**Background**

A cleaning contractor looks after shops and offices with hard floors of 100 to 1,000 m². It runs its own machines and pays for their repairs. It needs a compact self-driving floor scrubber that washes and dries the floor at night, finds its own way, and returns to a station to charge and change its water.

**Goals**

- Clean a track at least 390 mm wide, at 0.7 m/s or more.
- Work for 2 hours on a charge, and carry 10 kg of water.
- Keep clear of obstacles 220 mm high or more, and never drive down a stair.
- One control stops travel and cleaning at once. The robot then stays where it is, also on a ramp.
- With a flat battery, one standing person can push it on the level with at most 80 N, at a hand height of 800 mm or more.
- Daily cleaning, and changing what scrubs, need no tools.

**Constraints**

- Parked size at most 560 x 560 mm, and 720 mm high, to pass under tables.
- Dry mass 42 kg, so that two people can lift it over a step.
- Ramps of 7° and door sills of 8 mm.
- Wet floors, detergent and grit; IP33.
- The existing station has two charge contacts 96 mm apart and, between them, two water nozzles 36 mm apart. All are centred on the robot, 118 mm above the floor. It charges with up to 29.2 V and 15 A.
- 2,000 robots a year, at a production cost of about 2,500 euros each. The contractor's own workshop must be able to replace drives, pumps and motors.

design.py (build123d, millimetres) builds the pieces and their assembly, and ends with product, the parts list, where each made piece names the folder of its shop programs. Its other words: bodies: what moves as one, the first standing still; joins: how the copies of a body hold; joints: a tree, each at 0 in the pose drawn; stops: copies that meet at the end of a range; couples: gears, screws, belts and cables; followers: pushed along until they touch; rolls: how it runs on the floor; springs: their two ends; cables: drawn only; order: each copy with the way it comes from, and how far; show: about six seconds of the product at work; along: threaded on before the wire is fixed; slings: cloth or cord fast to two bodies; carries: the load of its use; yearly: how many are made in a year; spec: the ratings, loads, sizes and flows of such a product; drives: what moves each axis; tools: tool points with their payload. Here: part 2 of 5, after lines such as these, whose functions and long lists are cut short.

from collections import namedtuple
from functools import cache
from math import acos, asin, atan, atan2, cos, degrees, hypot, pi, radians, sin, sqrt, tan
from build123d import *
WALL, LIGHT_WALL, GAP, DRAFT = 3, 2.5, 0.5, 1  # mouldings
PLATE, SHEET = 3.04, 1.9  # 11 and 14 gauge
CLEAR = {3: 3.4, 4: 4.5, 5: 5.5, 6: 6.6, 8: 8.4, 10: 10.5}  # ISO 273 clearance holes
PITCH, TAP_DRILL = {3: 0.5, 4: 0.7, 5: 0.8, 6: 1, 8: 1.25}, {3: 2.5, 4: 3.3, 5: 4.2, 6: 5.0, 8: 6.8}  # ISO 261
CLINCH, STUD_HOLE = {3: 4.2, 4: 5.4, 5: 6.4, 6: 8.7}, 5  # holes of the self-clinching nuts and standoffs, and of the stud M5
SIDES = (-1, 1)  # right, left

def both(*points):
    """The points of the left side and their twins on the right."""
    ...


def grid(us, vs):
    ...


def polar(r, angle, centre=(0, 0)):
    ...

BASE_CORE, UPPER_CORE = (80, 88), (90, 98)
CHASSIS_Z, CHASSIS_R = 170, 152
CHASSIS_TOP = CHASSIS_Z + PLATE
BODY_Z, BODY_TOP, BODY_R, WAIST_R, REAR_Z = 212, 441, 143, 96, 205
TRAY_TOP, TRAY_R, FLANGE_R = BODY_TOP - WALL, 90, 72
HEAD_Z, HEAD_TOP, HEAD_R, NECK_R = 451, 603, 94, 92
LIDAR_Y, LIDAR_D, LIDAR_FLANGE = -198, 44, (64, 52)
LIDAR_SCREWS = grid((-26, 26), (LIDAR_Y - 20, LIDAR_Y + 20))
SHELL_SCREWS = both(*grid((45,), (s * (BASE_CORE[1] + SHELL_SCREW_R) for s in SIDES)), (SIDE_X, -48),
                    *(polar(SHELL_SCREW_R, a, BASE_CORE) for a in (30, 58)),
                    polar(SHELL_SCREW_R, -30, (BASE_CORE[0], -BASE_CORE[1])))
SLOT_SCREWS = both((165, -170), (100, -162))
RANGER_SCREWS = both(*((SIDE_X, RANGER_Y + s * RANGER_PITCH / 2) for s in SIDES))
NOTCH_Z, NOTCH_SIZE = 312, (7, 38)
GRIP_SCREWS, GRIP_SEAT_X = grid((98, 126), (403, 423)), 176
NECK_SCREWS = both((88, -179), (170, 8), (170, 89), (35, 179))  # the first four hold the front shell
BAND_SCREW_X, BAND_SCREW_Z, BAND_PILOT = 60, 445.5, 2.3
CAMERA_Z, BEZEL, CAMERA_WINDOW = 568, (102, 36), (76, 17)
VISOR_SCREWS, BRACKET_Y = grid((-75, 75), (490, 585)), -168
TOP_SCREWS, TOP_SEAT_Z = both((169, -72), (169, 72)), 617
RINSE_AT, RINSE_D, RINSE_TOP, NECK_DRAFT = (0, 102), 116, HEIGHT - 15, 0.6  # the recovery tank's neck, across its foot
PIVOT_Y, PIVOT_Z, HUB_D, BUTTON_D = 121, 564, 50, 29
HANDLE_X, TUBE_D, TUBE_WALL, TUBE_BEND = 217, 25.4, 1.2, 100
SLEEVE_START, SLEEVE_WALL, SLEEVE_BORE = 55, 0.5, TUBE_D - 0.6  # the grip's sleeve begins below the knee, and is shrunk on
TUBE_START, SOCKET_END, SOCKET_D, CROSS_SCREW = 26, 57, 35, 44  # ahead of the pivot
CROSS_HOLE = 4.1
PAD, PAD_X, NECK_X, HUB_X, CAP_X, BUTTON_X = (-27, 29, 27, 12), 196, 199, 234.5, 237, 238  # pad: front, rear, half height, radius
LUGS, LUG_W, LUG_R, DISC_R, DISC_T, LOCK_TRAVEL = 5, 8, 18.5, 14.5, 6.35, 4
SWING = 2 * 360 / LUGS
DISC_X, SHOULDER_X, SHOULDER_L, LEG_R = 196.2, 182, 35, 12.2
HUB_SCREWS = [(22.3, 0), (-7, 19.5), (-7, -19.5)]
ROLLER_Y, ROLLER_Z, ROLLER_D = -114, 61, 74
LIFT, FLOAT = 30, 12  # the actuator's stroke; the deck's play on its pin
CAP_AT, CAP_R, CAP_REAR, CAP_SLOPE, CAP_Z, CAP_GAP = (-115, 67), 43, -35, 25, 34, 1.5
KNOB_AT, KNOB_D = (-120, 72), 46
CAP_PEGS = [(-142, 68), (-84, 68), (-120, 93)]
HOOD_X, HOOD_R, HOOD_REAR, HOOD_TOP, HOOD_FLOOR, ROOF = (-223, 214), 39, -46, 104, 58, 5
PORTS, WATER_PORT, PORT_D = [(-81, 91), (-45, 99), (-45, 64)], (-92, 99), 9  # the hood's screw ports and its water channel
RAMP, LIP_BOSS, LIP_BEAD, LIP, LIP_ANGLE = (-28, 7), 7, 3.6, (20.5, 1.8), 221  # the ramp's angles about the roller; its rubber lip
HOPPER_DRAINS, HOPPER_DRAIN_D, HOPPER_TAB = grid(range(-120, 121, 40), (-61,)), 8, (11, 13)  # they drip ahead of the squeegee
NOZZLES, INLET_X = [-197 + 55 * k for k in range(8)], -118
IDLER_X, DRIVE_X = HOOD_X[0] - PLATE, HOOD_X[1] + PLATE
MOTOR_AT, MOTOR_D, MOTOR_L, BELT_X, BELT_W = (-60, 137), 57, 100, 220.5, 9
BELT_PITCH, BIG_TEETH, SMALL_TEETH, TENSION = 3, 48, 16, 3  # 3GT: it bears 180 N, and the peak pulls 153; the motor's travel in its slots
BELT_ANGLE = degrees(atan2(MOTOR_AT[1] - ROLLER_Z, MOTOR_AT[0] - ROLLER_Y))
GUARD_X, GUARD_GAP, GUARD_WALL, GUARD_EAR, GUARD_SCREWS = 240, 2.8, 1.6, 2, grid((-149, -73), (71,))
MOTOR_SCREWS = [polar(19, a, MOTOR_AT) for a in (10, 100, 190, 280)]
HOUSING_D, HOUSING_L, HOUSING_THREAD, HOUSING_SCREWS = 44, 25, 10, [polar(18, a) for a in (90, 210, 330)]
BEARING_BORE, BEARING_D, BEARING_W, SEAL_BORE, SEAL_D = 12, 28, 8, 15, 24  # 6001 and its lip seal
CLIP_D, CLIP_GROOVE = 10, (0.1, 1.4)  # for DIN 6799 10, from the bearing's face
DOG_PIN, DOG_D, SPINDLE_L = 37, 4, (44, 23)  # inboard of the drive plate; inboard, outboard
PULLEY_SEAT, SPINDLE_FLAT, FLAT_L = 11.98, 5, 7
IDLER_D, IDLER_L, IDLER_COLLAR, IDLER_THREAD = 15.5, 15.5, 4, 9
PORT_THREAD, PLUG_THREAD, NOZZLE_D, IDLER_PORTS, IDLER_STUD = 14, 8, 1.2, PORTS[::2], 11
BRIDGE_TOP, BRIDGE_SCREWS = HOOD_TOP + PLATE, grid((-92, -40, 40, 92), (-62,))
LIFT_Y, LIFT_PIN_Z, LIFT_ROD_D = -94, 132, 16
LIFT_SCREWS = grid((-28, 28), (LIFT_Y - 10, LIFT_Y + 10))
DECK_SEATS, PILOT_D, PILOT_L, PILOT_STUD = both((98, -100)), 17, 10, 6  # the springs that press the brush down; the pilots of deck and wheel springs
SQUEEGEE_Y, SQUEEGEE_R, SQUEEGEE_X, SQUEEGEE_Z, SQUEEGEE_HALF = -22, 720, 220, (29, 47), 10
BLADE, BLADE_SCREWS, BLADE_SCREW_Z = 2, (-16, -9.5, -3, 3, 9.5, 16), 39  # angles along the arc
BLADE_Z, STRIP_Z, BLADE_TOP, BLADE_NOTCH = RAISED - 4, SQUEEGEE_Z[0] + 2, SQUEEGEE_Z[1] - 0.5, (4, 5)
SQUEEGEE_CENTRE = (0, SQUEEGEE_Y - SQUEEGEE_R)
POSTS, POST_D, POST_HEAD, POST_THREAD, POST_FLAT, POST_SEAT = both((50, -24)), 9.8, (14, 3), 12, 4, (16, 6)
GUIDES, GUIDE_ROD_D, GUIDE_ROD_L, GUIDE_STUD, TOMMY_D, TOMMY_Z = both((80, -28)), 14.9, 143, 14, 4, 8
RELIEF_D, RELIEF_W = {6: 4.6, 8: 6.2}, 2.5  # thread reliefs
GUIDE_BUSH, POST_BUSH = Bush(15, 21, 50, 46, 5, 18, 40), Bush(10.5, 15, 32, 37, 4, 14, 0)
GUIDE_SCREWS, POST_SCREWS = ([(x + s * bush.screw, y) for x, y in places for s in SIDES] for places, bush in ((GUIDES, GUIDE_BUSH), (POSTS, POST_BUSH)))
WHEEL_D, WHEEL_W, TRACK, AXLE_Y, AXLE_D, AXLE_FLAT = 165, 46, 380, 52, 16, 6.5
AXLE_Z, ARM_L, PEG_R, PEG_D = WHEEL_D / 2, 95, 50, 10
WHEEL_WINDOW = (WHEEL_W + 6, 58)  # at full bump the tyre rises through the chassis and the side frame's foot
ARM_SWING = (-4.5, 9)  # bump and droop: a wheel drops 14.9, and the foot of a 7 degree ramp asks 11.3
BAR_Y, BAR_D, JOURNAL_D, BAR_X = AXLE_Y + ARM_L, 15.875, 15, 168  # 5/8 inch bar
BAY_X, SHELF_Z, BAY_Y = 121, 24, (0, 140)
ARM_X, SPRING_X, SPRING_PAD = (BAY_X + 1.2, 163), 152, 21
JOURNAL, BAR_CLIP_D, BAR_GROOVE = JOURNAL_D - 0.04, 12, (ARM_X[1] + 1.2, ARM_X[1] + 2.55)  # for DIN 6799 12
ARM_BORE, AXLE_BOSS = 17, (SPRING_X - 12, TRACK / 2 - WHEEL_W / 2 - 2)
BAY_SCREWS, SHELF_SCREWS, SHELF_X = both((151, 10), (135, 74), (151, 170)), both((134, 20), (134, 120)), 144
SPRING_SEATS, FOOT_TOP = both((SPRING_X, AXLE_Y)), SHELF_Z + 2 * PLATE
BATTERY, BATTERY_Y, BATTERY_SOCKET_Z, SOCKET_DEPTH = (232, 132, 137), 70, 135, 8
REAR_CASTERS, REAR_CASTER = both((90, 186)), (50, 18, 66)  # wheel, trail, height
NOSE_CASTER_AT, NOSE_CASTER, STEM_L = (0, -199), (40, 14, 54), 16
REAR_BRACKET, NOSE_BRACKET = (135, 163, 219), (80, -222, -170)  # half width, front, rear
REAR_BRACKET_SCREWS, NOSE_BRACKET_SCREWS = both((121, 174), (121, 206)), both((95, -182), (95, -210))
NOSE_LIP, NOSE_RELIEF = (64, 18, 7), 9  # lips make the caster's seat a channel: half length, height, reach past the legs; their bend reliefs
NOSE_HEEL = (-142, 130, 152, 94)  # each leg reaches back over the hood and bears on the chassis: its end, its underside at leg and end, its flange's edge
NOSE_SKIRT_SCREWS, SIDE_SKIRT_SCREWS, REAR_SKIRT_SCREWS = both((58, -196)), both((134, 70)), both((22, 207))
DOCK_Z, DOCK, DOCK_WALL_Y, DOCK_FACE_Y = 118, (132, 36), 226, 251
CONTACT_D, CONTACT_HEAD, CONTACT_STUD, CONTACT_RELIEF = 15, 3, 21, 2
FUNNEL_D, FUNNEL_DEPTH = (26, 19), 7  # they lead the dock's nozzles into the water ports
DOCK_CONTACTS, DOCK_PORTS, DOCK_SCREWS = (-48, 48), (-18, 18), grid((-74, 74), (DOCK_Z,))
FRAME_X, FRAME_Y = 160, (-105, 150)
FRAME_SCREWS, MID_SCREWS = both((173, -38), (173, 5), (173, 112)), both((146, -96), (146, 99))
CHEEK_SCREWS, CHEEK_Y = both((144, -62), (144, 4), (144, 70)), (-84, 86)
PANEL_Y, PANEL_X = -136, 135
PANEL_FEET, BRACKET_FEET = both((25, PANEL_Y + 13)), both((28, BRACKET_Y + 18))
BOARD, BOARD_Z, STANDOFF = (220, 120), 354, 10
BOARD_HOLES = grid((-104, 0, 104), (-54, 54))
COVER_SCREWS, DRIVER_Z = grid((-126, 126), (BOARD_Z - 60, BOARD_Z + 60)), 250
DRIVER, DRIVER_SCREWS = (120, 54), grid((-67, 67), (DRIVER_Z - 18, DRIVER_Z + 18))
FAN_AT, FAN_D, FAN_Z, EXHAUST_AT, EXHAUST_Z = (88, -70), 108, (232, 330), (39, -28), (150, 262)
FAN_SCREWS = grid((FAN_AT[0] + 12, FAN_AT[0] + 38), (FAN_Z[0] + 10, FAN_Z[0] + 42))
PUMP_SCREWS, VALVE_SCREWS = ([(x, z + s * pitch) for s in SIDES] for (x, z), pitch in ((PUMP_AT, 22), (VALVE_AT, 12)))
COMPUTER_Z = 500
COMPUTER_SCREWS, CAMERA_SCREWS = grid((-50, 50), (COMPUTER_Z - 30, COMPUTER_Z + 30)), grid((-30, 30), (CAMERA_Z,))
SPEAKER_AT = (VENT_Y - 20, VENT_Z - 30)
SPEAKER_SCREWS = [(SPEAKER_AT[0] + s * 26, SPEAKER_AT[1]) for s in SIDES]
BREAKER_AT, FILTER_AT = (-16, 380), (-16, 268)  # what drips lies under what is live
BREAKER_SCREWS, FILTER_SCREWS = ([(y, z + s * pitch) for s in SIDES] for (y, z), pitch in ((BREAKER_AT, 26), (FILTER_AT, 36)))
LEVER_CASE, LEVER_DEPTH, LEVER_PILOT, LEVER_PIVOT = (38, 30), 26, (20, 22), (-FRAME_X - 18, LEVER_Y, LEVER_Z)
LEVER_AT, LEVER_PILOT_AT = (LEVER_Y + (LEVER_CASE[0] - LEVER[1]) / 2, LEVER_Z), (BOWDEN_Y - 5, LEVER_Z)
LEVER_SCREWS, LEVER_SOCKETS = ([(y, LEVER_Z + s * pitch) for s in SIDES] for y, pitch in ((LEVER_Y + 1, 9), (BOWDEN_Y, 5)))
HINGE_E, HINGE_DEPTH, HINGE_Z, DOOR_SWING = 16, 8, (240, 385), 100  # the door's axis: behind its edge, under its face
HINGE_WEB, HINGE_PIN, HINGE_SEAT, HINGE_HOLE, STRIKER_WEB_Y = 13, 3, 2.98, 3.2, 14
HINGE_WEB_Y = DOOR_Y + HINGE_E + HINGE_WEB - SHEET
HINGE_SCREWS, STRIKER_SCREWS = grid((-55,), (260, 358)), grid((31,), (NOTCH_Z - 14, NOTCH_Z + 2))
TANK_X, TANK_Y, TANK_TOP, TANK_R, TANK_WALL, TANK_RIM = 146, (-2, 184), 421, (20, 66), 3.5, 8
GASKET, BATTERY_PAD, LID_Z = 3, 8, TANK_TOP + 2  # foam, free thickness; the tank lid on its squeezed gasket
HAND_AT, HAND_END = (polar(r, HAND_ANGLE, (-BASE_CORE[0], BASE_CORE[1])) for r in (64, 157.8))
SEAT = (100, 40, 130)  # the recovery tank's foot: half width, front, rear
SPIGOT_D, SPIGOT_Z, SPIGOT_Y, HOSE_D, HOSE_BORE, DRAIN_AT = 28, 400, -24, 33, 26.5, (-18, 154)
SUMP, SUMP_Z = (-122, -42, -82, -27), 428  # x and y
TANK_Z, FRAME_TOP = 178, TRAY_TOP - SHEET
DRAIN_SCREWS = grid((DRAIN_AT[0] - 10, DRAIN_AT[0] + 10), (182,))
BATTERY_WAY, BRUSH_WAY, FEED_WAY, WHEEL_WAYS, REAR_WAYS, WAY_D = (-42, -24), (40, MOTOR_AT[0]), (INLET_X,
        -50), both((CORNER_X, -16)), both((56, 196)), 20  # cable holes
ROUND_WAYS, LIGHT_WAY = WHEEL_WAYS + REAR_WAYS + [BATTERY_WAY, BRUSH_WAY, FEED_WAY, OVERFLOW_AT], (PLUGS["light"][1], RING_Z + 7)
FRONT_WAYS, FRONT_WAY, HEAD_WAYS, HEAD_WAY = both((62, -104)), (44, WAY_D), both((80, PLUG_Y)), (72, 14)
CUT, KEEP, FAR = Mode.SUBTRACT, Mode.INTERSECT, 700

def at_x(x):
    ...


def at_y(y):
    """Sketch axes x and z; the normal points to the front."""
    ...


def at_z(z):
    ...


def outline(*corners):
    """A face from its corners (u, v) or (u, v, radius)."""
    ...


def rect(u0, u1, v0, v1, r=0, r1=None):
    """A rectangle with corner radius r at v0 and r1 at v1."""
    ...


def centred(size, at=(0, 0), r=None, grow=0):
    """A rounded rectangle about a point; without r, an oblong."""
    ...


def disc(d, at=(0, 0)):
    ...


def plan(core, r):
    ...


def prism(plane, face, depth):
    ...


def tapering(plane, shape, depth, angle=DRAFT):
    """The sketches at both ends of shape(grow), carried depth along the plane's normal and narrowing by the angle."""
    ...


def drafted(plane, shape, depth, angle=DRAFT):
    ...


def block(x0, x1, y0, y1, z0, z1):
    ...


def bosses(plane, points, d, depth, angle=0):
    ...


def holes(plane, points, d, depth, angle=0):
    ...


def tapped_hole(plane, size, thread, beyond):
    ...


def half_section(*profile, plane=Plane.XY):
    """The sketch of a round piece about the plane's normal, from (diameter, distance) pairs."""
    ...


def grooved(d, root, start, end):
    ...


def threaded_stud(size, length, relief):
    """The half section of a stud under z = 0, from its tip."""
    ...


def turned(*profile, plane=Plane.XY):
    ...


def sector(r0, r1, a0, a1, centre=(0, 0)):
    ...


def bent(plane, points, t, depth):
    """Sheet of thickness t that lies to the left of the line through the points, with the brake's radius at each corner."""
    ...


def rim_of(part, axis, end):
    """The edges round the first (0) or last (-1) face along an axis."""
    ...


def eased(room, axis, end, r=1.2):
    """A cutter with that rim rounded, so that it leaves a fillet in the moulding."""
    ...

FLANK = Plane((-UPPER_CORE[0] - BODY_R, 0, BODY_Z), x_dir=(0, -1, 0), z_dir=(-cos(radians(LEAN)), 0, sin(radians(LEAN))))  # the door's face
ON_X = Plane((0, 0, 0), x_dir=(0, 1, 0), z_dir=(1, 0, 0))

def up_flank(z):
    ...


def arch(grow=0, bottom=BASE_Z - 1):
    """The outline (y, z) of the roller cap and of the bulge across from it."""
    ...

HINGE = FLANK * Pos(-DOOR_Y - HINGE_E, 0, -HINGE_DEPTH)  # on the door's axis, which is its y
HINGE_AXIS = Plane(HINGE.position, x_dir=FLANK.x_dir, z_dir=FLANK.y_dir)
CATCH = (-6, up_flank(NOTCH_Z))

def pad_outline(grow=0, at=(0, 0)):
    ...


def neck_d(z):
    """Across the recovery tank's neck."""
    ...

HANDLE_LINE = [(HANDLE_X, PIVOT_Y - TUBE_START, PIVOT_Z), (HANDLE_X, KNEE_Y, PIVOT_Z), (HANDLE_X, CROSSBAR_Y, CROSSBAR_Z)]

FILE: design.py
HUB_FACE, WEB_X, STOP_LUG = NECK_X + 0.3, DISC_X + DISC_T, 24  # the stop lug's width in degrees


def make_handle():
    with BuildPart() as handle:
        with BuildLine() as path:
            FilletPolyline(*HANDLE_LINE, *((-x, y, z) for x, y, z in HANDLE_LINE[::-1]), radius=TUBE_BEND)
        with BuildSketch(Plane(HANDLE_LINE[0], z_dir=(0, -1, 0))):
            Circle(TUBE_D / 2)
            Circle(TUBE_D / 2 - TUBE_WALL, mode=CUT)
        sweep(path=path.wire())
        holes(at_x(-FAR / 2), [(PIVOT_Y - CROSS_SCREW, PIVOT_Z)], CROSS_HOLE, FAR)
    return handle.part


def make_handle_sleeve():
    knee, corner = (Vector(p) for p in HANDLE_LINE[1:])
    start = knee + (corner - knee).normalized() * SLEEVE_START
    with BuildPart() as sleeve:
        with BuildLine() as path:
            FilletPolyline(start, corner, *((-p.X, p.Y, p.Z) for p in (corner, start)), radius=TUBE_BEND)
        with BuildSketch(Plane(start, z_dir=corner - knee)):
            Circle(TUBE_D / 2 + SLEEVE_WALL)
            Circle(SLEEVE_BORE / 2, mode=CUT)
        sweep(path=path.wire())
    return sleeve.part


def lock_outline(grow=0):
    half, root, tip, corners = LUG_W / 2 + grow, DISC_R + grow, LUG_R + grow, []
    edges, step = [], 360 / LUGS
    for k in range(LUGS):
        a, spread, land = k * step, degrees(asin(half / root)), degrees(asin(half / tip))
        corners = [(*polar(r, a + b), 0) for r, b in ((root, -spread), (tip, -land), (tip, 0), (tip, land),
                                                      (root, spread), (root, step / 2), (root, step - spread))]
        edges += [Edge.make_line(*corners[:2]), Edge.make_three_point_arc(*corners[1:4]), Edge.make_line(*corners[3:5]),
                  Edge.make_three_point_arc(*corners[4:])]
    return Face(Wire(edges))


def make_lock_disc():
    with BuildPart() as lock:
        extrude(lock_outline(), DISC_T)
        holes(Plane.XY, [(0, 0)], 10.4, DISC_T)
    return lock.part


LEGS = [polar(LEG_R, a) for a in (0, 120, 240)]


SOCKET = Plane((HANDLE_X, 0, 0), x_dir=(1, 0, 0), z_dir=(0, -1, 0))
SOCKET_BORE, HUB_BORE, LEG_HOLE, BUSH_X = TUBE_D + 0.1, 12, 4.2, SHOULDER_X + SHOULDER_L - 1.2


def hub_casting():
    with BuildPart() as hub:
        revolve(half_section((0, HUB_FACE), (HUB_D - 0.6, HUB_FACE), (HUB_D, HANDLE_X), (HUB_D - 0.6, HUB_X), (0, HUB_X), plane=ON_X), Axis.X)
        revolve(half_section((0, 0), (SOCKET_D - 0.6, 0), (SOCKET_D - 0.6, SOCKET_END, 1.5), (0, SOCKET_END), plane=SOCKET),
                Axis(SOCKET.origin, SOCKET.z_dir))
        extrude(at_x(HUB_FACE) * sector(LUG_R + 3.3, HUB_D / 2 - 0.4, -STOP_LUG / 2, STOP_LUG / 2), -2.8)
        loft(tapering(at_x(HUB_FACE), lambda g: lock_outline(g + 0.35), WEB_X - HUB_FACE, 2), mode=CUT)
        revolve(half_section((19.6, WEB_X + 4), (HUB_D - 9.5, WEB_X + 4), (HUB_D - 7.4, HUB_X), (0, HUB_X), (0, BUSH_X), (18.6, BUSH_X), plane=ON_X),
                Axis.X, mode=CUT)
    return hub.part


def make_hub():
    with BuildPart() as hub:
        add(hub_casting())
        holes(at_x(WEB_X), [(0, 0)], HUB_BORE, 20)
        holes(at_x(WEB_X), LEGS, LEG_HOLE, 4)
        holes(SOCKET.offset(SOCKET_END), [(0, 0)], SOCKET_BORE, TUBE_START - SOCKET_END)
        holes(at_x(HUB_X), [(-CROSS_SCREW, 0)], 4, HANDLE_X - HUB_X)
    return hub.part


def make_hub_cap():
    with BuildPart() as cap:
        revolve(half_section((BUTTON_D + 0.6, HUB_X), (BUTTON_D + 0.6, CAP_X), (HUB_D - 0.6, CAP_X, 2), (HUB_D - 0.6, HUB_X), (HUB_D - 7.7, HUB_X),
                             (HUB_D - 7.8, HUB_X - 3), (HUB_D - 11.5, HUB_X - 3), (HUB_D - 11.7, HUB_X), plane=ON_X), Axis.X)
    return cap.part


def make_lock_button():
    with BuildPart() as button:
        revolve(half_section((0, BUTTON_X), (BUTTON_D - 8, BUTTON_X), (BUTTON_D - 7, BUTTON_X - 0.4), (BUTTON_D - 0.1, BUTTON_X - 0.4, 0.8),
                             (BUTTON_D, HUB_X - 0.2), (BUTTON_D + 5, HUB_X - 0.2), (BUTTON_D + 5, HUB_X - 2.2),
                   (BUTTON_D - 9, HUB_X - 2.2), (BUTTON_D - 9.4, BUTTON_X - 2.6), (0, BUTTON_X - 2.6), plane=ON_X), Axis.X)
        bosses(at_x(HUB_X - 2.2), LEGS, 4.1, WEB_X - HUB_X + 2.2, 0.5)
    return button.part


LOCK_FLOOR, PIVOT_THREAD, HUB_BOSS, HUB_THREAD = DISC_X - LOCK_TRAVEL, 16, 178, 10


def base_casting():
    floor = LOCK_FLOOR
    with BuildPart() as base:
        loft(tapering(at_x(FRAME_X), pad_outline, PAD_X - FRAME_X))
        fillet(rim_of(base, Axis.X, -1), 1.5)
        bosses(at_x(PAD_X), [(0, 0)], HUB_D - 1.6, NECK_X - PAD_X, 2)
        loft(tapering(at_x(FRAME_X), lambda g: pad_outline(g - WALL), floor - WALL - FRAME_X, 1.5), mode=CUT)
        for (y, z), turn in zip(HUB_SCREWS, (0, 90, 270)):  # bosses that stand on the cheek and run into the wall
            loft(tapering(Plane(Location(at_x(floor)) * Pos(y, z) * Rot(0, 0, turn)), lambda g: outline((-5.8 - g, -5.8 - g, 5.8 + g),
                    (5.4, -5.8 - g), (5.4, 5.8 + g), (-5.8 - g, 5.8 + g, 5.8 + g)), FRAME_X - floor))
        holes(at_x(FRAME_X), HUB_SCREWS, 6.6, HUB_BOSS - FRAME_X, 1)
        bosses(at_x(floor), [(0, 0)], 23.5, SHOULDER_X - WALL - floor, 1.5)
        bosses(at_x(SHOULDER_X), [(0, 0)], 15.5, -PIVOT_THREAD, 1.5)
        loft(tapering(at_x(NECK_X), lambda g: lock_outline(g + 0.45), floor - NECK_X, 2), mode=CUT)
        holes(at_x(floor), [(0, 0)], 18, SHOULDER_X - floor, 2)
        extrude(at_x(NECK_X) * sector(LUG_R + 2.8, HUB_D, -SWING - STOP_LUG / 2, STOP_LUG / 2), PAD_X - NECK_X, mode=CUT)
    return base.part


def make_left_hub_base():
    with BuildPart() as base:
        add(base_casting())
        holes(at_x(SHOULDER_X), [(0, 0)], 8, -PIVOT_THREAD)
        holes(at_x(HUB_BOSS), HUB_SCREWS, 5, HUB_THREAD)
        holes(at_x(HUB_BOSS), HUB_SCREWS, 4.2, HUB_THREAD + 4)
    return base.part


def make_right_hub_base():
    with BuildPart() as base:
        add(make_left_hub_base())
        mirror(about=Plane.YZ, mode=Mode.REPLACE)
    return base.part


# ---------------------------------------------------------------- steel frame

def pierce(plane, t, *sets):
    """Holes through sheet: (points, diameter) each. A hole at a thread's major diameter is tapped."""
    windows(plane, t, *(disc(d, p) for points, d in sets for p in points))


def windows(plane, t, *faces):
    extrude([plane * face for face in faces], t, mode=CUT)


CHASSIS_NUTS = SHELL_SCREWS + SLOT_SCREWS + RANGER_SCREWS + LIFT_SCREWS + GUIDE_SCREWS


def make_chassis_plate():
    (x, y), r = EXHAUST_AT, HOSE_D / 2 + 1
    hoses = outline((-20, -61, 19), (20, -61, 10), (20, y - r, 4), (x + r, y - r, r), (x + r, y + r, r), (20, y + r, 2), (20, -3, 5), (-20, -3, 19))
    with BuildPart() as plate:
        extrude(at_z(CHASSIS_Z) * plan(BASE_CORE, CHASSIS_R), PLATE)
        windows(at_z(CHASSIS_Z), PLATE, rect(-SEAT[0], *SEAT, 20), *(centred(WHEEL_WINDOW, at, 6) for at in both((TRACK / 2, AXLE_Y))),
                *(centred(FRONT_WAY, at) for at in FRONT_WAYS), hoses)
        pierce(at_z(CHASSIS_Z), PLATE, (CHASSIS_NUTS, CLINCH[4]), (LIDAR_SCREWS, 3), (FRAME_SCREWS + PANEL_FEET + NOSE_BRACKET_SCREWS, CLINCH[5]),
               (BAY_SCREWS + SPRING_SEATS + DECK_SEATS, CLINCH[6]), (REAR_BRACKET_SCREWS, CLEAR[5]), ([(0, LIDAR_Y)], 50.5),
               (GUIDES, GUIDE_BUSH.d + 0.3), ([(0, LIFT_Y)], 32.5),
               (ROUND_WAYS, WAY_D), ([DRAIN_AT], 22), ([HAND_AT], 26))
    return plate.part


def left_only(points):
    return [p for p in points if p[0] > 0]


def make_left_wheel_bracket():
    (front, rear), under, end = BAY_Y, CHASSIS_Z - PLATE, BAY_SCREWS[-1][1] + 10
    top, bottom = (AXLE_Z - PEG_R * sin(radians(a)) for a in ARM_SWING)  # the peg at both ends of its slot
    with BuildPart() as bracket:
        add(bent(at_y(end), [(SHELF_X, FOOT_TOP), (BAY_X, FOOT_TOP), (BAY_X, under), (AXLE_BOSS[1], under)], PLATE, end - front))
        windows(at_z(0), FAR, rect(0, REAR_BRACKET[0] + 3, REAR_BRACKET[1] - 1, FAR, 3))
        windows(at_x(0), FAR, rect(rear, FAR, 0, AXLE_Z - 18, 4), rect(front + 40, rear - 40, 0, 56, 9), rect(front + 20, 125, 108, 146, 12))
        windows(at_x(0), FAR, centred((PEG_D + 2, PEG_D + top - bottom), (BAR_Y - PEG_R, (top + bottom) / 2), 2),
                disc(BAR_D + 0.225, (BAR_Y, AXLE_Z)))
        pierce(at_z(under), PLATE, (left_only(BAY_SCREWS), CLEAR[6]), (left_only(SPRING_SEATS), PILOT_D + 0.6))
        pierce(at_z(FOOT_TOP), -PLATE, (left_only(SHELF_SCREWS), CLINCH[5]))
    return bracket.part


def make_right_wheel_bracket():
    with BuildPart() as bracket:
        add(make_left_wheel_bracket())
        mirror(about=Plane.YZ, mode=Mode.REPLACE)
    return bracket.part


def make_battery_shelf():
    front, rear = BAY_Y
    with BuildPart() as shelf:
        extrude(at_z(SHELF_Z) * rect(-SHELF_X, SHELF_X, front, rear, 6), PLATE)
        windows(at_z(SHELF_Z), PLATE, *(centred((158, 16), (0, y), 0) for y in BAY_Y), centred((180, 90), (0, BATTERY_Y), 14))
        add(bent(at_x(-75), [(front, SHELF_Z + 24), (front, SHELF_Z), (front + 12, SHELF_Z)], PLATE, 150))
        add(bent(at_x(-75), [(rear - 12, SHELF_Z), (rear, SHELF_Z), (rear, SHELF_Z + 24)], PLATE, 150))
        pierce(at_z(SHELF_Z), PLATE, (SHELF_SCREWS, CLEAR[5]), (SIDE_SKIRT_SCREWS, CLINCH[4]))
    return shelf.part


def make_rear_bracket():
    (half, front, rear), floor = REAR_BRACKET, REAR_CASTER[2]
    with BuildPart() as bracket:
        add(bent(at_y(rear), [(27 - half, CHASSIS_Z), (-half, CHASSIS_Z), (-half, floor), (half, floor), (half, CHASSIS_Z), (half - 27, CHASSIS_Z)],
                 PLATE, rear - front))
        add(bent(at_x(-84), [(rear - 5, floor), (DOCK_WALL_Y, floor), (DOCK_WALL_Y, DOCK_Z + 22)], PLATE, 168))
        windows(at_y(DOCK_WALL_Y), PLATE, centred((124, 26), (0, DOCK_Z), 8))
        windows(at_x(-FAR / 2), FAR, rect(front + 14, rear - 14, 92, 144, 10))
        pierce(at_y(DOCK_WALL_Y), PLATE, (DOCK_SCREWS, CLINCH[4]))
        pierce(at_z(floor), PLATE, (REAR_CASTERS, CLEAR[10]), (DRAIN_SCREWS, CLEAR[4]), (REAR_SKIRT_SCREWS, CLINCH[4]))
        pierce(at_z(CHASSIS_Z), -PLATE, (REAR_BRACKET_SCREWS, CLINCH[5]))
    return bracket.part


def make_nose_bracket():
    (half, front, rear), floor, under = NOSE_BRACKET, NOSE_CASTER[2], CHASSIS_Z - PLATE
    (lip, height, reach), (heel, root_z, end_z, edge) = NOSE_LIP, NOSE_HEEL
    with BuildPart() as bracket:
        add(bent(at_y(heel), [(-half - 26, under), (-half, under), (-half, floor), (half, floor), (half, under), (half + 26, under)],
                 PLATE, heel - front))
        windows(at_x(-FAR / 2), FAR, rect(front + 14, rear - 14, 80, 144, 10), outline((rear, 0), (heel, 0), (heel, end_z), (rear, root_z, 10)))
        windows(at_z(under), PLATE, *(rect(s * edge, s * FAR, rear, 0, 3) for s in SIDES))
        add(bent(at_x(-lip), [(front - reach, floor + height), (front - reach, floor), (rear + reach, floor), (rear + reach, floor + height)],
                 PLATE, 2 * lip))
        pierce(at_z(floor), PLATE, ([NOSE_CASTER_AT], CLEAR[10]), (NOSE_SKIRT_SCREWS, CLINCH[4]),
               (both(*grid((lip + NOSE_RELIEF / 2,), (front, rear))), NOSE_RELIEF))
        pierce(at_z(CHASSIS_Z), -PLATE, (NOSE_BRACKET_SCREWS, CLEAR[5]))
    return bracket.part


def side_frame():
    (front, rear), inner = FRAME_Y, FRAME_X - SHEET
    with BuildPart() as frame:
        add(bent(at_y(rear), [(inner - 24, FRAME_TOP - SHEET), (inner, FRAME_TOP - SHEET), (inner, CHASSIS_TOP), (FRAME_X + 23, CHASSIS_TOP)],
                 SHEET, rear - front))
        windows(at_x(0), FAR, rect(front - 20, -48, 0, BODY_Z + 14, 5), rect(110, FAR, FRAME_TOP - 6, FAR, 2),
                rect(124, FAR, 0, CHASSIS_TOP + 10, 3), rect(56, 128, 215, 378, 14),
                rect(*(AXLE_Y + s * WHEEL_WINDOW[1] / 2 for s in SIDES), 0, CHASSIS_TOP + 10, 3))
        pierce(at_z(CHASSIS_TOP), SHEET, (left_only(FRAME_SCREWS), CLEAR[5]))
        pierce(at_z(FRAME_TOP), -SHEET, (left_only(MID_SCREWS + CHEEK_SCREWS), CLINCH[5]))
        pierce(at_x(inner), SHEET, (GRIP_SCREWS, CLINCH[3]))
    return frame.part


def make_left_frame():
    with BuildPart() as frame:
        add(side_frame())
        windows(at_x(0), FAR, rect(-82, 30, 250, 405, 14))
    return frame.part


def make_right_frame():
    with BuildPart() as frame:
        add(side_frame())
        mirror(about=Plane.YZ, mode=Mode.REPLACE)
        windows(at_x(-FRAME_X), SHEET, centred((21, 37), BREAKER_AT, 1), centred((13, 48), FILTER_AT), centred(LEVER_PILOT, LEVER_PILOT_AT, 3, 0.3))
        pierce(at_x(-FRAME_X), SHEET, (HINGE_SCREWS + STRIKER_SCREWS + LEVER_SCREWS, CLEAR[4]), (BREAKER_SCREWS + FILTER_SCREWS, CLINCH[4]))
    return frame.part

def foot_strap(front, rear):
    """It lies on a side frame's foot, under the screw heads, and stiffens it for a jerk at the grips; its x is the distance from the screws."""
    with BuildPart() as strap:
        extrude(at_z(CHASSIS_TOP + SHEET) * rect(-10, 10, front, rear, 3), SHEET)
        pierce(at_z(CHASSIS_TOP + SHEET), SHEET, ([(0, y) for _, y in left_only(FRAME_SCREWS) if front < y < rear], CLEAR[5]))
    return strap.part


def make_front_foot_strap():
    return foot_strap(-47, 22)


def make_rear_foot_strap():
    return foot_strap(82, 123)


def make_mid_tray():
    edge = -UPPER_CORE[1] - NECK_R + LIGHT_WALL
    with BuildPart() as tray:
        extrude(at_z(FRAME_TOP) * plan(UPPER_CORE, TRAY_R), SHEET)
        windows(at_z(FRAME_TOP), SHEET, rect(*SUMP, 12), rect(-25, 108, -70, 26, 14), disc(RINSE_D + 6, RINSE_AT),
                *(centred((38, 85), at, 14) for at in both((90, 98))),
                *(centred((20, 16), (s * BAND_SCREW_X, edge - 2), 0) for s in SIDES))
        add([bent(at_x(s * BAND_SCREW_X - 7), [(edge, HEAD_Z - 2.2), (edge, FRAME_TOP), (edge + 10, FRAME_TOP)], SHEET, 14) for s in SIDES])
        pierce(at_z(FRAME_TOP), SHEET, (NECK_SCREWS, CLINCH[4]), (MID_SCREWS + CHEEK_SCREWS + BRACKET_FEET, CLEAR[5]))
        windows(at_z(FRAME_TOP), SHEET, *(centred(HEAD_WAY, at) for at in HEAD_WAYS))
        pierce(at_y(edge), -SHEET, (both((BAND_SCREW_X, BAND_SCREW_Z)), BAND_PILOT))
    return tray.part


def make_left_cheek():
    (front, rear), inner, tail = CHEEK_Y, FRAME_X - PLATE, PIVOT_Y + PAD[1] + 1
    with BuildPart() as cheek:
        add(bent(at_y(rear), [(FRAME_X - 25, TRAY_TOP), (FRAME_X, TRAY_TOP), (FRAME_X, TOP_SEAT_Z - PLATE), (FRAME_X + 16.5, TOP_SEAT_Z - PLATE)],
                 PLATE, rear - front))
        extrude(at_x(inner) * outline((rear, HEAD_Z + 14), (tail, PIVOT_Z - 34, 10), (tail, PIVOT_Z + 34, 10), (rear, PIVOT_Z + 34)), PLATE)
        windows(at_x(inner), PLATE, rect(front + 20, -8, 464, 590, 14), rect(12, 72, 464, 520, 14), disc(14, (SPEAKER_AT[0], SPEAKER_AT[1])))
        pierce(at_z(TRAY_TOP), PLATE, (left_only(CHEEK_SCREWS), CLEAR[5]))
        pierce(at_z(TOP_SEAT_Z), -PLATE, (left_only(TOP_SCREWS), CLINCH[4]))
        windows(at_z(TOP_SEAT_Z), -PLATE, Pos(*NECK_SCREWS[3]) * rect(-4.2, 20, -4.2, 4.2, 4.2))  # lets a screw down to the neck
        pierce(at_x(inner), PLATE, ([(PIVOT_Y + y, PIVOT_Z + z) for y, z in HUB_SCREWS], CLEAR[5]), (SPEAKER_SCREWS, 3))
    return cheek.part


def make_right_cheek():
    with BuildPart() as cheek:
        add(make_left_cheek())
        mirror(about=Plane.YZ, mode=Mode.REPLACE)
    return cheek.part


BOARD_PLANE = Plane((0, PANEL_Y + SHEET - STANDOFF, BOARD_Z), x_dir=(1, 0, 0), z_dir=(0, -1, 0))
STANDOFFS = [(x, BOARD_Z + y) for x, y in BOARD_HOLES]


def make_panel():
    with BuildPart() as panel:
        add(bent(at_x(-PANEL_X), [(PANEL_Y - 24, FRAME_TOP - SHEET), (PANEL_Y, FRAME_TOP - SHEET), (PANEL_Y, CHASSIS_TOP),
                                  (PANEL_Y + 22, CHASSIS_TOP)], SHEET, 2 * PANEL_X))
        for s in SIDES:
            windows(at_y(0), 200, centred((200, 200), (s * 137, BODY_Z - 87), 5), centred((200, 200), (s * 140, FRAME_TOP + 90), 3))
        windows(at_y(0), 200, rect(-50, 80, BOARD_Z - 38, BOARD_Z + 38, 12))
        pierce(at_y(PANEL_Y), -SHEET, (STANDOFFS, CLINCH[3]), (COVER_SCREWS + DRIVER_SCREWS, CLINCH[4]),
               (FAN_SCREWS + PUMP_SCREWS + VALVE_SCREWS, CLEAR[4]))
        pierce(at_z(CHASSIS_TOP), SHEET, (PANEL_FEET, CLEAR[5]))
        pierce(at_z(FRAME_TOP), -SHEET, (BRACKET_FEET, CLINCH[5]))
    return panel.part


def make_camera_bracket():
    with BuildPart() as bracket:
        add(bent(at_x(-86), [(BRACKET_Y, HEAD_TOP - 7), (BRACKET_Y, TRAY_TOP), (BRACKET_Y + 28, TRAY_TOP)], SHEET, 172))
        windows(at_y(BRACKET_Y), -SHEET, centred((76, 44), (0, COMPUTER_Z), 8), disc(14, (0, CAMERA_Z)))
        windows(at_y(0), 200, *(centred((200, 200), (s * 140, TRAY_TOP - 80), 3) for s in SIDES))
        pierce(at_y(BRACKET_Y), -SHEET, (VISOR_SCREWS, 4.1), (CAMERA_SCREWS, CLEAR[3]), (COMPUTER_SCREWS, CLINCH[3]))
        pierce(at_z(TRAY_TOP), SHEET, (BRACKET_FEET, CLEAR[5]))
    return bracket.part


def frame_foot(web_y, z0, z1, screws):
    """Trims a web at the right frame, and folds a foot from it to the rear."""
    add(block(-FRAME_X - SHEET - 4, 0, -FAR, FAR, 0, FAR), mode=CUT)
    add(bent(at_z(z0), [(-FRAME_X - 12, web_y), (-FRAME_X, web_y), (-FRAME_X, web_y + 25)], SHEET, z1 - z0))
    pierce(at_x(-FRAME_X), -SHEET, (screws, CLINCH[4]))


def make_hinge_bracket():
    (low, high), web, reach = (up_flank(z) for z in HINGE_Z), -HINGE_WEB, 4.4
    flat = Plane(HINGE.position, x_dir=FLANK.x_dir, z_dir=FLANK.z_dir)
    inner, turn = HINGE_DEPTH - WALL, radians(DOOR_SWING)
    stop = (inner * sin(turn) + 13 * cos(turn), 13 * sin(turn) - inner * cos(turn))  # where the open door's edge lands
    with BuildPart() as bracket:
        add(bent(flat.offset(reach), [(8, high), (web, high), (web, low), (8, low)], SHEET, -90))
        ear = outline((web - 1, -reach - 1), (web + 5, -reach - 1), (web + 5, -reach), (reach + 0.1, -reach, 4.3), stop, (web - 1, stop[1]))
        add(prism(HINGE_AXIS, ear, FAR / 2) + prism(flat.offset(reach), rect(web - 1, web + 3, low + 5, high - 5), -90), mode=KEEP)
        holes(HINGE_AXIS, [(0, 0)], HINGE_HOLE, FAR / 2)
        frame_foot(HINGE_WEB_Y, HINGE_Z[0] + 8, HINGE_Z[1] - 15, HINGE_SCREWS)
    return bracket.part


def make_door_striker():
    web = -STRIKER_WEB_Y - SHEET
    with BuildPart() as striker:
        add(bent(Plane(FLANK.from_local_coords((0, CATCH[1] - 20, 0)), x_dir=FLANK.x_dir, z_dir=FLANK.y_dir),
                 [(web, 70), (web, 7), (web + 18, 7)], SHEET, 40))
        frame_foot(STRIKER_WEB_Y, NOTCH_Z - 22, NOTCH_Z + 9, STRIKER_SCREWS)
    return striker.part


# ---------------------------------------------------------------- running gear

def make_pivot_bar():
    half = [(BAR_D, BAY_X), (JOURNAL, BAY_X), *grooved(JOURNAL, BAR_CLIP_D, *BAR_GROOVE), (JOURNAL, BAR_X - 0.6), (JOURNAL - 1.2, BAR_X), (0, BAR_X)]
    with BuildPart() as bar:
        revolve(half_section(*((d, -z) for d, z in half[::-1]), *half), Axis.Z)
    return bar.part


def arm_outline(grow=0):
    return outline((0, 13 + grow), (-ARM_L + 14, SPRING_PAD + grow), (-ARM_L - SPRING_PAD - grow, SPRING_PAD + grow, 11 + grow),
                   (-ARM_L - SPRING_PAD - grow, -SPRING_PAD - grow, 11 + grow), (-ARM_L + 14, -SPRING_PAD - grow), (0, -13 - grow))


def arm_casting():
    """Its x axis is the pivot; the same casting, turned over, serves the right side."""
    parting, web = at_x(SPRING_X), 2
    with BuildPart() as arm:
        for s, end, face in zip(SIDES, ARM_X, AXLE_BOSS):
            loft(tapering(parting, arm_outline, s * 10.5, 2))
            add(eased(drafted(parting.offset(s * 10.5), lambda g: arm_outline(g - 3.8), -s * (10.5 - web), 3), Axis.X, -(s < 0)), mode=CUT)
            bosses(parting, [(0, 0)], 28, end - SPRING_X, 1.5)
            bosses(parting, [(-ARM_L, 0)], 27, face - SPRING_X, 2)
        bosses(parting, [(-PEG_R, 0)], PEG_D + 7, BAY_X + 2 - SPRING_X, 1.5)
        bosses(at_x(BAY_X + 2), [(-PEG_R, 0)], PEG_D + 0.1, -4.8, 1)  # the peg ends inside its slot, where the battery can't touch it
        holes(parting.offset(web), [(-PEG_R, 0)], PEG_D + 1.5, BAY_X + 5 - SPRING_X - web, 1.8)
    return arm.part


def double_d(play=0):
    """The axle's section, with its two flats."""
    return disc(AXLE_D - play) & centred((2 * AXLE_D, 2 * AXLE_FLAT - play), r=0)


def make_wheel_arm():
    with BuildPart() as arm:
        add(arm_casting())
        holes(at_x(0), [(0, 0)], ARM_BORE, 200)
        extrude(at_x(0) * Pos(-ARM_L, 0) * double_d(), 200, mode=CUT)
        holes(at_z(-30), [(SPRING_X, -ARM_L)], 6, 60)
    return arm.part


def spring(outer, wire, length):
    with BuildPart() as coil:
        Cylinder(outer / 2, length, align=(Align.CENTER, Align.CENTER, Align.MIN))
        Cylinder(outer / 2 - wire, length, align=(Align.CENTER, Align.CENTER, Align.MIN), mode=CUT)
    return coil.part


# Outside, wire, fitted length
WHEEL_SPRING, LOCK_SPRING = (23, 2.5, CHASSIS_Z - PLATE - AXLE_Z - SPRING_PAD), (15, 1.2, DISC_X - SHOULDER_X)
DECK_SPRING, SQUEEGEE_SPRING = (22, 1.6, CHASSIS_Z - BRIDGE_TOP), (19, 1.2, HOOD_TOP - SQUEEGEE_Z[1])


def make_wheel_spring():
    return spring(*WHEEL_SPRING)


def make_lock_spring():
    return spring(*LOCK_SPRING)


def make_deck_spring():
    return spring(*DECK_SPRING)


def make_squeegee_spring():
    return spring(*SQUEEGEE_SPRING)


def make_battery_pad():
    with BuildPart() as pad:
        extrude(centred((200, 12), r=3), BATTERY_PAD)
    return pad.part


def funnels(grow=0):
    mouth, throat = (d + 2 * grow for d in FUNNEL_D)
    return [turned((0, 0), (mouth, 0), (throat, FUNNEL_DEPTH + grow), (0, FUNNEL_DEPTH + grow), plane=at_y(DOCK_FACE_Y).shift_origin((x, DOCK_FACE_Y, DOCK_Z)))
            for x in DOCK_PORTS]


def make_dock_block():
    depth, face = DOCK_FACE_Y - DOCK_WALL_Y, at_y(DOCK_FACE_Y)
    shape = lambda g: centred(DOCK, (0, DOCK_Z), 8, g - 0.3)
    with BuildPart() as dock:
        loft(tapering(at_y(DOCK_WALL_Y), shape, -depth))
        fillet(rim_of(dock, Axis.Y, -1), 2)
        extrude(at_y(DOCK_WALL_Y) * centred((DOCK[0] + 30, DOCK[1] + 6), (0, DOCK_Z), 9), -WALL)
        add(eased(drafted(at_y(DOCK_WALL_Y), lambda g: shape(g - 2.5), WALL - depth), Axis.Y, -1), mode=CUT)
        holes(at_y(DOCK_WALL_Y), DOCK_SCREWS, CLEAR[4], -WALL)
        bosses(face.offset(WALL), grid(DOCK_PORTS, (DOCK_Z,)), FUNNEL_D[0] + 0.6, FUNNEL_DEPTH, 18)
        add(funnels(), mode=CUT)
        holes(face, grid(DOCK_PORTS, (DOCK_Z,)), 14.2, FUNNEL_DEPTH + WALL)
        holes(face, grid(DOCK_CONTACTS, (DOCK_Z,)), 6.2, WALL)
    return dock.part


def make_charge_contact():
    with BuildPart() as contact:
        revolve(half_section(*threaded_stud(6, CONTACT_STUD, CONTACT_RELIEF), (CONTACT_D, 0), (CONTACT_D, CONTACT_HEAD - 0.5),
                             (CONTACT_D - 1, CONTACT_HEAD), (0, CONTACT_HEAD)), Axis.Z)
    return contact.part


# ---------------------------------------------------------------- brush deck

HOOD_FRONT, LEDGE_TOP = ROLLER_Y - HOOD_R - 2, HOOD_FLOOR + WALL
LIP_AT, LIP_X = polar(HOOD_R + LIP_BOSS / 2, RAMP[0], (ROLLER_Y, ROLLER_Z)), (HOOD_X[0] + 0.5, HOOD_X[1] - 0.5)
SQUEEGEE_ANGLE = degrees(asin(SQUEEGEE_X / SQUEEGEE_R))


def lip_section(play=0):
    (length, t), place = LIP, Pos(*LIP_AT) * Rot(0, 0, LIP_ANGLE)
    return (place * (disc(LIP_BEAD + play) + rect(0, length, -(t + play) / 2, (t + play) / 2))).face()


def hood_section():
    """The tufts carry grit up lip and ramp, and the slope under the roof turns it back into the hopper on the ledge."""
    ceiling, crown, rear, inner = HOOD_TOP - ROOF, ROLLER_Z + HOOD_R, HOOD_REAR - LIGHT_WALL, ROLLER_Y - HOOD_R
    slope, ramp = polar(PORT_D / 2 - 0.2, -45, PORTS[0]), ROLLER_Y + HOOD_R + 1
    with BuildSketch() as section:
        add(outline((HOOD_FRONT, 42, 0.9), (inner, 42, 0.9), (inner, crown, HOOD_R), (WATER_PORT[0], crown), PORTS[0], slope,
                    (slope[0] + ceiling - slope[1], ceiling), (rear, ceiling), (rear, LEDGE_TOP), (ramp, LEDGE_TOP), (ramp, HOOD_FLOOR),
                    (HOOD_REAR, HOOD_FLOOR), (HOOD_REAR, HOOD_TOP), (HOOD_FRONT, HOOD_TOP, HOOD_TOP - ROLLER_Z)))
        add(sector(HOOD_R, HOOD_R + LIGHT_WALL, *RAMP, (ROLLER_Y, ROLLER_Z)))
        add([disc(LIP_BOSS + 0.2, LIP_AT), *(disc(PORT_D, at) for at in (*PORTS, WATER_PORT))])
        add([lip_section(0.2), disc(TAP_DRILL[5], WATER_PORT), *(disc(TAP_DRILL[4], at) for at in PORTS)], mode=CUT)
    return section.sketch.face()


def nozzle_way():
    return Vector(0, -1, -2).normalized()


def make_hood():
    with BuildPart() as hood:
        extrude(at_x(HOOD_X[0]) * hood_section(), HOOD_X[1] - HOOD_X[0])
        for x, s, ports in zip(HOOD_X, SIDES, (IDLER_PORTS, PORTS)):
            holes(at_x(x), ports, 4, -s * PORT_THREAD)
            holes(at_x(x), [WATER_PORT], 5, -s * PLUG_THREAD)
        holes(at_z(HOOD_TOP), BRIDGE_SCREWS, 4, -ROOF)
        holes(at_z(HOOD_FLOOR), HOPPER_DRAINS, HOPPER_DRAIN_D, WALL)
        holes(at_z(HOOD_TOP), [(INLET_X, WATER_PORT[0])], 3, WATER_PORT[1] - HOOD_TOP)
        for x in NOZZLES:
            holes(Plane((x, *WATER_PORT), z_dir=nozzle_way()), [(0, 0)], NOZZLE_D, 5)
    return hood.part


def make_pickup_lip():
    with BuildPart() as lip:
        extrude(at_x(LIP_X[0]) * lip_section(), LIP_X[1] - LIP_X[0], dir=(1, 0, 0))
    return lip.part


HOPPER_Y, HOPPER_Z, HOPPER_WALL = (ROLLER_Y + HOOD_R + LIGHT_WALL + 0.4, HOOD_REAR - LIGHT_WALL - 1.6), (LEDGE_TOP, 79), 1.8
TAB_AT = (HOPPER_DRAINS[0][1], HOPPER_Z[1] - HOPPER_TAB[1] / 2)


def hopper_form(inset=0):
    shape = lambda g: rect(HOOD_X[0] + 0.8 - g, HOOD_X[1] - 1.8 + g, HOPPER_Y[0] - g, HOPPER_Y[1] + g, 4 + g)
    return eased(drafted(at_z(HOPPER_Z[1]), lambda g: shape(g - inset), HOPPER_Z[0] + inset - HOPPER_Z[1], 0.7), Axis.Z, 0, 2.6 - inset)


def make_hopper():
    (reach, height), (floor, top) = HOPPER_TAB, HOPPER_Z
    with BuildPart() as hopper:
        add(hopper_form())
        loft(tapering(at_z(top), lambda g: centred((reach + 2, 2.2), (HOOD_X[0] + 1 - reach / 2, TAB_AT[0]), 0.8, g), -height, 0.7))  # pull tab
        add(hopper_form(HOPPER_WALL), mode=CUT)
        extrude([at_z(floor) * centred((2, 10), at) for at in HOPPER_DRAINS], HOPPER_WALL, mode=CUT)
    return hopper.part


def end_plate(*lobe):
    rear, heel, sole = PORTS[1][0] + 6.5, LIP_AT[0] + LIP_BOSS / 2 + 0.5, LIP_AT[1] - LIP_BOSS / 2
    return outline((HOOD_FRONT, sole, 3), (heel, sole, 3), (heel, HOOD_FLOOR + 0.3, 2), (rear, HOOD_FLOOR + 0.3, 4),
                   *(lobe or [(rear, HOOD_TOP + 1, 4)]), (HOOD_FRONT, HOOD_TOP + 1, HOOD_R + 3))


def make_idler_plate():
    """Two thumb nuts hold it on its studs; it comes out through the arch, with roller and hopper behind it."""
    with BuildPart() as plate:
        extrude(at_x(IDLER_X) * end_plate(), PLATE)
        extrude(at_x(IDLER_X) * arch(CAP_GAP - 0.8), PLATE, mode=KEEP)
        windows(at_x(IDLER_X), PLATE, centred((4, HOPPER_TAB[1] + 2), TAB_AT, 1))
        pierce(at_x(IDLER_X), PLATE, (IDLER_PORTS, CLEAR[4]), ([(ROLLER_Y, ROLLER_Z)], CLEAR[5]), ([KNOB_AT], STUD_HOLE), (CAP_PEGS[:2], 4.9))
    return plate.part


def make_drive_plate():
    (y, z), r = MOTOR_AT, 29
    with BuildPart() as plate:
        extrude(at_x(HOOD_X[1]) * end_plate((PORTS[1][0] + 6.5, HOOD_TOP + 6, 6), (y + r, z - 12, 6), (y + r, z + r, r - 1),
                                            (y - r, z + r, r - 1), (y - r, HOOD_TOP + 1, 5)), PLATE)
        pierce(at_x(HOOD_X[1]), PLATE, (PORTS, CLEAR[4]), ([(ROLLER_Y, ROLLER_Z)], 24), (GUARD_SCREWS, 3),
               ([(ROLLER_Y + u, ROLLER_Z + v) for u, v in HOUSING_SCREWS], CLEAR[4]))
        slots = [(MOTOR_AT, 25.2), *((at, CLEAR[4]) for at in MOTOR_SCREWS)]
        windows(at_x(HOOD_X[1]), PLATE, *(Pos(*at) * Rot(0, 0, BELT_ANGLE) * centred((d + TENSION, d)) for at, d in slots))
    return plate.part


def pulley_d(teeth):
    return teeth * BELT_PITCH / pi - 0.76


def belt_outline(grow):
    """(y, z) round both pulleys."""
    big, small = (pulley_d(n) / 2 + grow for n in (BIG_TEETH, SMALL_TEETH))
    a, b = (ROLLER_Y, ROLLER_Z), MOTOR_AT
    open_by = degrees(acos((big - small) / hypot(b[0] - a[0], b[1] - a[1])))
    one, two = ([(*polar(r, BELT_ANGLE + t, c), 0) for t in turns] for r, c,
                turns in ((big, a, (open_by, 180, -open_by)), (small, b, (-open_by, 0, open_by))))
    return Face(Wire([Edge.make_three_point_arc(*one), Edge.make_line(one[2], two[0]), Edge.make_three_point_arc(*two),
                      Edge.make_line(two[2], one[0])]))


def guard_form(grow=0):
    form = drafted(at_x(DRIVE_X), lambda g: belt_outline(GUARD_GAP + grow + g), GUARD_X - GUARD_WALL + grow - DRIVE_X)
    return eased(form, Axis.X, -1, 0.8 + grow)


def under_bulge():
    return drafted(at_x(DRIVE_X), lambda g: arch(CAP_GAP - WALL - 1.5 + g, 20), GUARD_X - DRIVE_X)


def make_belt_guard():
    """Keeps fingers, grit and spray from the roller's pulley; the base shell covers the rest of the belt."""
    (front, z), (rear, _) = GUARD_SCREWS
    with BuildPart() as guard:
        extrude(at_x(DRIVE_X) * rect(front - 4.5, rear + 4.5, z - 4.5, z + 4.5, 4.5), GUARD_EAR)
        add(guard_form(GUARD_WALL))
        add(guard_form(), mode=CUT)
        add(under_bulge(), mode=KEEP)
        holes(at_x(DRIVE_X), GUARD_SCREWS, CLEAR[3], GUARD_EAR)
    return guard.part


def make_deck_bridge():
    ear, (x, y), half = LIFT_Y - PLATE / 2, DECK_SEATS[1], DECK_SPRING[0] / 2 + 1
    left = [(x - half, ear + 9, 4), (x - half, y - half, 6), (x + half, y - half, 6), (x + half, POSTS[0][1] + POST_BUSH.flange_d / 2, 6)]
    with BuildPart() as bridge:
        extrude(at_z(HOOD_TOP) * outline(*left, *((-p[0], *p[1:]) for p in left[::-1])), PLATE)
        add(bent(at_x(-13), [(ear, LIFT_PIN_Z + 10), (ear, HOOD_TOP), (ear + 14, HOOD_TOP)], PLATE, 26))
        windows(at_y(ear), -PLATE, centred((6.4, 6 + FLOAT), (0, LIFT_PIN_Z - FLOAT / 2), 2.5))
        windows(at_z(HOOD_TOP), PLATE, centred((48, 80), (0, SQUEEGEE_Y + 16), 12))
        pierce(at_z(HOOD_TOP), PLATE, (BRIDGE_SCREWS, CLEAR[4]), (GUIDES, CLEAR[8]), (POSTS, POST_BUSH.d + 0.3), (POST_SCREWS, 4), (DECK_SEATS, PILOT_STUD))
    return bridge.part


def make_guide_rod():
    """A snag on the roller cap bends it at 460 N; the wheels push 290 at most."""
    d, top = GUIDE_ROD_D, GUIDE_ROD_L
    with BuildPart() as guide:
        revolve(half_section(*threaded_stud(8, GUIDE_STUD, RELIEF_W), (d, 0), (d, top - 1), (d - 2, top), (0, top)), Axis.Z)
        holes(at_x(-10), [(0, TOMMY_Z)], TOMMY_D, 20)  # for a tommy bar
    return guide.part


def flanged_bush(size):
    bore, d, length, flange_d, flange, screw, neck = size
    with BuildPart() as bush:
        revolve(half_section((bore, -length), (d - 1.6, -length), (d, 0.8 - length), (d, 0), (flange_d, 0),
                             (flange_d, flange - 0.5), (flange_d - 1, flange), (bore, flange)), Axis.Z)
        if neck:
            top = flange + neck
            revolve(half_section((bore, flange), (d, flange), (d, top - 0.8), (d - 1.6, top), (bore, top)), Axis.Z)
        holes(Plane.XY, both((screw, 0)), CLEAR[4], flange)
    return bush.part


def make_guide_bush():
    """Its neck makes the guide so long that the brush's load and drag can't wedge the rod."""
    return flanged_bush(GUIDE_BUSH)


def make_post_bush():
    return flanged_bush(POST_BUSH)


POST_L, POST_FLAT_L = BRIDGE_TOP + POST_BUSH.flange - SQUEEGEE_Z[1], POST_SEAT[1] + 1


def make_squeegee_post():
    """It hangs by its head; the flat on its foot keeps it from turning in the holder."""
    head, high = POST_HEAD
    with BuildPart() as post:
        revolve(half_section((0, 0), (POST_D - 1, 0), (POST_D, 0.5), (POST_D, POST_L), (head, POST_L), (head, POST_L + high - 0.5),
                             (head - 1, POST_L + high), (0, POST_L + high)), Axis.Z)
        extrude(rect(POST_FLAT, 10, -10, 10), POST_FLAT_L, mode=CUT)
        tapped_hole(Plane.XY, 5, POST_THREAD, 4)
    return post.part


def make_bearing_housing():
    with BuildPart() as housing:
        extrude(disc(HOUSING_D), HOUSING_L)
        holes(Plane.XY, [(0, 0)], BEARING_D, 2 * BEARING_W)
        holes(Plane.XY, [(0, 0)], SEAL_D, HOUSING_L)
        ends = housing.edges().filter_by(GeomType.CIRCLE).group_by(Axis.Z)
        chamfer(ends[0] + ends[-1], 0.5)
        holes(Plane.XY, HOUSING_SCREWS, 4, HOUSING_THREAD)
    return housing.part


def make_spindle():
    inner, outer = SPINDLE_L
    with BuildPart() as spindle:
        revolve(half_section((0, -inner), (SEAL_BORE - 2, -inner), (SEAL_BORE, 1 - inner), (SEAL_BORE, -2 * BEARING_W),
                             (BEARING_BORE, -2 * BEARING_W),
                             *grooved(BEARING_BORE, CLIP_D, *CLIP_GROOVE)[:3], (PULLEY_SEAT, CLIP_GROOVE[1]), (PULLEY_SEAT, outer - 0.6),
                             (PULLEY_SEAT - 1.2, outer), (0, outer)), Axis.Z)
        extrude(at_z(outer) * rect(SPINDLE_FLAT, 10, -10, 10), -FLAT_L, mode=CUT)
        holes(at_x(-10), [(0, -DOG_PIN)], DOG_D, 20)
    return spindle.part


IDLER_GROOVE = [IDLER_COLLAR + BEARING_W + z for z in CLIP_GROOVE]


def make_idler_axle():
    with BuildPart() as axle:
        revolve(half_section((0, 0), (IDLER_D, 0), (IDLER_D, IDLER_COLLAR), (BEARING_BORE, IDLER_COLLAR),
                             *grooved(BEARING_BORE, CLIP_D, *IDLER_GROOVE), (BEARING_BORE, IDLER_L), (0, IDLER_L)), Axis.Z)
        chamfer(rim_of(axle, Axis.Z, -1), 0.5)
        tapped_hole(Plane.XY, 5, IDLER_THREAD, 3)
    return axle.part


def arc_band(r0, r1, short=0):
    return sector(SQUEEGEE_R + r0, SQUEEGEE_R + r1, 90 - SQUEEGEE_ANGLE + short, 90 + SQUEEGEE_ANGLE - short, SQUEEGEE_CENTRE)


def radial(angle, r=0, z=BLADE_SCREW_Z):
    """A plane across the squeegee's radius; the normal points to the rear."""
    return Plane((*polar(SQUEEGEE_R + r, 90 + angle, SQUEEGEE_CENTRE), z), x_dir=(*polar(1, angle), 0), z_dir=(*polar(1, 90 + angle), 0))


def blade_holes():
    for angle in BLADE_SCREWS:
        holes(radial(angle, -20), [(0, 0)], CLEAR[4], 40)


def holder_casting():
    (low, top), half = SQUEEGEE_Z, SQUEEGEE_HALF
    band = lambda g: arc_band(-half - g, half + g, -degrees(g / SQUEEGEE_R))
    with BuildPart() as holder:
        loft(tapering(at_z(top), band, low - top, 0.8))
        add(eased(drafted(at_z(low), lambda g: band(g - 2.6), top - WALL - low, 2), Axis.Z, -1, 0.5), mode=CUT)
        for angle in BLADE_SCREWS:
            extrude(radial(angle, 1.5 - half) * outline((-3.7, BLADE_SCREW_Z - top + 1), (3.7, BLADE_SCREW_Z - top + 1),
                                                        (3.3, 3.6, 3.1), (-3.3, 3.6, 3.1)), 2 * half - 3)
        loft(tapering(at_z(top), lambda g: centred((38, 31), (0, SQUEEGEE_Y), 3, g), 2.5))
        bosses(at_z(top), [(0, SQUEEGEE_Y)], SPIGOT_D + 0.4, 22, 1)
        holes(at_z(top + 22), [(0, SQUEEGEE_Y)], SPIGOT_D - 4.5, 2.5 - 22, 1.5)
        loft(tapering(at_z(top - WALL), lambda g: centred((19, 12.4), (0, SQUEEGEE_Y), 5, g), 2.5 + WALL, 3), mode=CUT)
        bosses(at_z(top), POSTS, *POST_SEAT, 1.5)
        for x, y in POSTS:
            seat = lambda g: (disc(POST_D + 0.8 + 2 * g, (x, y)) & rect(x - POST_D, x + POST_FLAT + 0.4 + g, y - POST_D, y + POST_D)).face()
            loft(tapering(at_z(top + POST_SEAT[1]), seat, -POST_SEAT[1], 1.5), mode=CUT)
        holes(at_z(top), POSTS, CLEAR[5], -WALL)
    return holder.part


def make_squeegee_holder():
    with BuildPart() as holder:
        add(holder_casting())
        blade_holes()
    return holder.part


def squeegee_strip(r0, t, z):
    with BuildPart() as strip:
        extrude(at_z(z) * arc_band(r0, r0 + t), BLADE_TOP - z)
        blade_holes()
    return strip.part


BLADE_NOTCHES = [4.5 * (k - 3.5) for k in range(8)]


def make_front_blade():
    with BuildPart() as blade:
        add(squeegee_strip(-SQUEEGEE_HALF - BLADE, BLADE, BLADE_Z))
        for angle in BLADE_NOTCHES:
            extrude(radial(angle, -20, BLADE_Z) * centred((BLADE_NOTCH[0], 2 * BLADE_NOTCH[1])), 20, mode=CUT)
    return blade.part


def make_rear_blade():
    return squeegee_strip(SQUEEGEE_HALF, BLADE, BLADE_Z)


def make_front_strip():
    return squeegee_strip(-SQUEEGEE_HALF - BLADE - SHEET, SHEET, STRIP_Z)


def make_rear_strip():
    return squeegee_strip(SQUEEGEE_HALF + BLADE, SHEET, STRIP_Z)


# ---------------------------------------------------------------- tanks and electrics

def tank_outline(grow=0):
    return rect(-TANK_X - grow, TANK_X + grow, TANK_Y[0] - grow, TANK_Y[1] + grow, TANK_R[0] + grow, TANK_R[1] + grow)


def tank_room():
    return drafted(at_z(TANK_TOP), lambda g: tank_outline(g - TANK_WALL), TANK_Z + TANK_WALL - TANK_TOP, 0.6)


def ring_rib(shape, top, bottom, t=2.4):
    add(drafted(at_z(top), shape, bottom - top) - drafted(at_z(bottom), lambda g: shape(g - t), top - bottom))


SPIGOTS = [(0, SPIGOT_Z), (FAN_AT[0], SPIGOT_Z)]  # from the squeegee, to the fan
PLUG_BORE = round(neck_d(RINSE_TOP) - 2 * LIGHT_WALL)
DRAINS = [(DRAIN_AT, 14), (HAND_AT, 20.5)]  # the spigots under the floor: to the dock, to the hand hose
